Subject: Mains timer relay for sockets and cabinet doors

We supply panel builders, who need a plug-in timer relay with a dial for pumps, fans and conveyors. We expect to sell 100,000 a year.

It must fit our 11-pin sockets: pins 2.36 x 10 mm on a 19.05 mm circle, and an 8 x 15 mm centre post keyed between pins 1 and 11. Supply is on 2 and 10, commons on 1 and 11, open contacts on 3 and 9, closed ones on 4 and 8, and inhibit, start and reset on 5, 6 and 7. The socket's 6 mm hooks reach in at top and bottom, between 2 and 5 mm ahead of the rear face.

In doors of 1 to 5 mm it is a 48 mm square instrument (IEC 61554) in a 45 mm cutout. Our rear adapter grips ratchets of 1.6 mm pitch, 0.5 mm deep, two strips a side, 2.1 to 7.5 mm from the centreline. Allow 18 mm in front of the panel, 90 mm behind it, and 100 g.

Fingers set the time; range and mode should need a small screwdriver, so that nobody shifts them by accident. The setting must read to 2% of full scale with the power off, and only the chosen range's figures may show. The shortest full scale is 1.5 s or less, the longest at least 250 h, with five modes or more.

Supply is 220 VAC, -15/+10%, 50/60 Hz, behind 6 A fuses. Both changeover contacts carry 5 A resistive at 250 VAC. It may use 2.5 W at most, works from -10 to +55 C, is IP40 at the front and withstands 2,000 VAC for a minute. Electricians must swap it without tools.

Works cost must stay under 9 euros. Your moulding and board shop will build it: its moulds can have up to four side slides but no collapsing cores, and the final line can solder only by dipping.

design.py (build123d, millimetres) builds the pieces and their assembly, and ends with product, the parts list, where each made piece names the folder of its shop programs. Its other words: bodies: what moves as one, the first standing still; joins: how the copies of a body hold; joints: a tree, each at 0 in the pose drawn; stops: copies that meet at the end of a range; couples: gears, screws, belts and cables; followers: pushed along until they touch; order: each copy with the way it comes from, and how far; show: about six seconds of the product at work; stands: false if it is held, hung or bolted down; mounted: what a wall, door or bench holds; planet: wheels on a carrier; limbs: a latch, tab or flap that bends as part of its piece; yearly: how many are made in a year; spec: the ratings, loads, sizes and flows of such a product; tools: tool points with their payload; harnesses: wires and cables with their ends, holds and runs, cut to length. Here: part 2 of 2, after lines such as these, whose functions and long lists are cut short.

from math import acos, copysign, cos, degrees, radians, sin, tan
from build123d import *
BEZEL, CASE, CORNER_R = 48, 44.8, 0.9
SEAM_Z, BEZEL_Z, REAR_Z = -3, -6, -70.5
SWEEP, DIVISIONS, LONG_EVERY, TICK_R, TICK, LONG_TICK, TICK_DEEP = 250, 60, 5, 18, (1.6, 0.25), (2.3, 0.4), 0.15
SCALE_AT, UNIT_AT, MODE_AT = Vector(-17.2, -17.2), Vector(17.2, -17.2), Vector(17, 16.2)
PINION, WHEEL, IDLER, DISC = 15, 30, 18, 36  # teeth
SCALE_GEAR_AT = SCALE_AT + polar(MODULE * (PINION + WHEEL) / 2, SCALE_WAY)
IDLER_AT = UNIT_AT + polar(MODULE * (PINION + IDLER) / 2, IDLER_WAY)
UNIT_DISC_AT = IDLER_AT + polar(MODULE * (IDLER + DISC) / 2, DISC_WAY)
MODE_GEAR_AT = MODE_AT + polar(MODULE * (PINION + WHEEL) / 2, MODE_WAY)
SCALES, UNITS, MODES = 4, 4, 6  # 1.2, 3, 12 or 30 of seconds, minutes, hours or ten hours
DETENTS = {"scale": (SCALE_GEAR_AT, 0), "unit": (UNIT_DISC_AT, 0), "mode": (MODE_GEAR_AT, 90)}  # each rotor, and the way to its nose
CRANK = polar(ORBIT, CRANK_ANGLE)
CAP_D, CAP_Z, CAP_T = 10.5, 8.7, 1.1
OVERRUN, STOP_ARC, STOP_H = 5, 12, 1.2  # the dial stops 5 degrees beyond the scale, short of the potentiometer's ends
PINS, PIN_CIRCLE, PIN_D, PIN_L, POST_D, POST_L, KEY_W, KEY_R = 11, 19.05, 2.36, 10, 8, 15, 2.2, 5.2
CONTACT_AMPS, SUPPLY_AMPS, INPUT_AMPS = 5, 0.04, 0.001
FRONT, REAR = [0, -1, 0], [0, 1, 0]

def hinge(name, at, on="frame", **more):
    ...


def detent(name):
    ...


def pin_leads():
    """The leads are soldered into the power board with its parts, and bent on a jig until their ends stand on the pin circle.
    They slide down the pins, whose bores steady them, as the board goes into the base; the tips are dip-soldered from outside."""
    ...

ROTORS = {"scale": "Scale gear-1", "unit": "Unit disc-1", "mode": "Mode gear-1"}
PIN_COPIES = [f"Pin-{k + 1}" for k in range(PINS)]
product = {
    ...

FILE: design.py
    "bodies": {
        "frame": ["Case-1"],
        "dial": ["Potentiometer shaft-1", "Dial-1", "Pointer-1", "Hub cap-1"],
        "scale selector": ["Selector-1"], "scale gear": ["Scale gear-1", "Wiper-1"], "numerals": ["Numeral plate-1"],
        "unit selector": ["Selector-2"], "idler": ["Idler-1"], "unit disc": ["Unit disc-1", "Wiper-2"],
        "mode selector": ["Mode selector-1"], "mode gear": ["Mode gear-1", "Wiper-3"],
    },
    "joins": [
        ["Front frame-1", "Case-1", "snap"], ["Base-1", "Case-1", "snap"], ["Scale plate-1", "Front frame-1", "snap"],
        ["Face film-1", "Scale plate-1", "glue"],
        ["Dial-1", "Potentiometer shaft-1", "press"], ["Pointer-1", "Potentiometer shaft-1", "press"], ["Hub cap-1", "Dial-1", "stake"],
        *[[rotor, f"Wiper-{k}", "stake"] for k, rotor in enumerate(ROTORS.values(), 1)],
        *[[copy, "Base-1", how] for copy in PIN_COPIES for how in ("press", "stake")],
        *[[copy, "Front board-1", "solder"] for copy in ("Potentiometer body-1", "Power LED-1", "Output LED-1", "Link socket-1")],
        ["Link header-1", "Power board-1", "solder"],
    ],
    "joints": [
        hinge("dial", (0, 0), range=[-OVERRUN, SWEEP + OVERRUN], holds_by=["Potentiometer shaft-1", "Potentiometer body-1"]),
        hinge("scale selector", SCALE_AT), hinge("unit selector", UNIT_AT), hinge("mode selector", MODE_AT), hinge("idler", IDLER_AT),
        hinge("scale gear", SCALE_GEAR_AT, holds_by=["scale detent", "Scale gear-1"]),
        hinge("unit disc", UNIT_DISC_AT, holds_by=["unit detent", "Unit disc-1"]),
        hinge("mode gear", MODE_GEAR_AT, holds_by=["mode detent", "Mode gear-1"]),
        hinge("numerals", SCALE_GEAR_AT + CRANK, on="scale gear"),
    ],
    "stops": [{"joint": "dial", "at": end, "between": ["Dial-1", "Scale plate-1"]} for end in (-OVERRUN, SWEEP + OVERRUN)],
    "couples": [
        {"follows": "scale gear", "drive": "scale selector", "ratio": -PINION / WHEEL, "between": ["Scale gear-1", "Selector-1"]},
        {"follows": "idler", "drive": "unit selector", "ratio": -PINION / IDLER, "between": ["Idler-1", "Selector-2"]},
        {"follows": "unit disc", "drive": "idler", "ratio": -IDLER / DISC, "between": ["Unit disc-1", "Idler-1"]},
        {"follows": "mode gear", "drive": "mode selector", "ratio": -PINION / WHEEL, "between": ["Mode gear-1", "Mode selector-1"]},
        {"follows": "numerals", "drive": "scale gear", "ratio": -1, "planet": True, "between": ["Numeral plate-1", "Front frame-1"]},
    ],
    "limbs": [detent(name) for name in DETENTS],
    "followers": [{"joint": f"{name} detent", "between": [f"{name} detent", rotor], "toward": -1} for name, rotor in ROTORS.items()],
    "harnesses": [pin_leads()],  # the boards plug into each other, and all other electric parts sit on them
    "order": [
        {"group": "supply board", "steps": [{"put": ["Power board-1"]}, {"put": ["Link header-1"], "from": [0, 0, -1], "travel": 10}]},
        {"group": "plug", "steps": [
            {"put": ["Base-1"]},
            {"put": PIN_COPIES, "from": REAR, "travel": 20},
            {"put": ["@supply board"], "from": FRONT, "travel": 30}]},  # its leads slide down the pins
        {"group": "timing board", "steps": [
            {"put": ["Front board-1"]},
            {"put": ["Potentiometer body-1", "Potentiometer shaft-1"], "from": FRONT, "travel": 10},
            {"put": ["Power LED-1", "Output LED-1"], "from": FRONT, "travel": 10},
            {"put": ["Link socket-1"], "from": REAR, "travel": 10}]},
        *[{"group": f"{name} rotor", "steps": [{"put": [f"Wiper-{k}"]}, {"put": [rotor], "from": FRONT, "travel": 5}]}
          for k, (name, rotor) in enumerate(ROTORS.items(), 1)],
        {"group": "knob", "steps": [{"put": ["Dial-1"]}, {"put": ["Hub cap-1"], "from": FRONT, "travel": 10}]},
        {"put": ["Front frame-1"]},
        {"put": ["@timing board"], "from": REAR, "travel": 30},
        {"put": ["Screw-1", "Screw-2"], "from": REAR, "travel": 15},
        *[{"put": [f"@{name} rotor"], "from": FRONT, "travel": 25} for name in ROTORS],
        {"put": ["Idler-1"], "from": FRONT, "travel": 15},
        {"put": ["Selector-1", "Selector-2", "Mode selector-1", "Lamp lens-1", "Lamp lens-2"], "from": FRONT, "travel": 15},
        *[{"put": [copy], "from": FRONT, "travel": 15} for copy in ("Numeral plate-1", "Scale plate-1", "Face film-1", "Pointer-1", "@knob")],
        {"put": ["Case-1"], "from": REAR, "travel": 30},
        {"put": ["@plug"], "from": REAR, "travel": 60},
    ],
    "show": [
        {"move": {"mode selector": 360}, "seconds": 1},
        {"move": {"scale selector": 360}, "seconds": 1},
        {"move": {"unit selector": 360 / UNITS * DISC / PINION}, "seconds": 0.7},
        {"move": {"dial": SWEEP}, "seconds": 1.3},
        {"move": {"dial": SWEEP / 2}, "seconds": 1},
        {"light": True, "seconds": 1.5},
    ],
    "stands": False,
    "mounted": ["Base-1"],  # the socket grips the pins; in a door, the adapter holds the case
    "spec": {
        "mates": [["Base-1", "relay 11 pin"], ["Case-1", "meter 48"]],
        "swap": {"pull": FRONT, "grip": "Case-1", "live": False, "tools": False},
        # 5 A is the contacts' rating, 1 kA needs an outside 6 A fuse, and IP40 holds for the front only
        "volts": 220, "amps": CONTACT_AMPS, "hz": 50, "ka": 1, "bil_kv": 2.5, "watts": 2.0, "watts_lost": 2.7, "cooling": "AN", "ip": 40,
        "size": [BEZEL, CAP_Z + CAP_T - REAR_Z + POST_L, BEZEL], "grams": 80,
    },
}
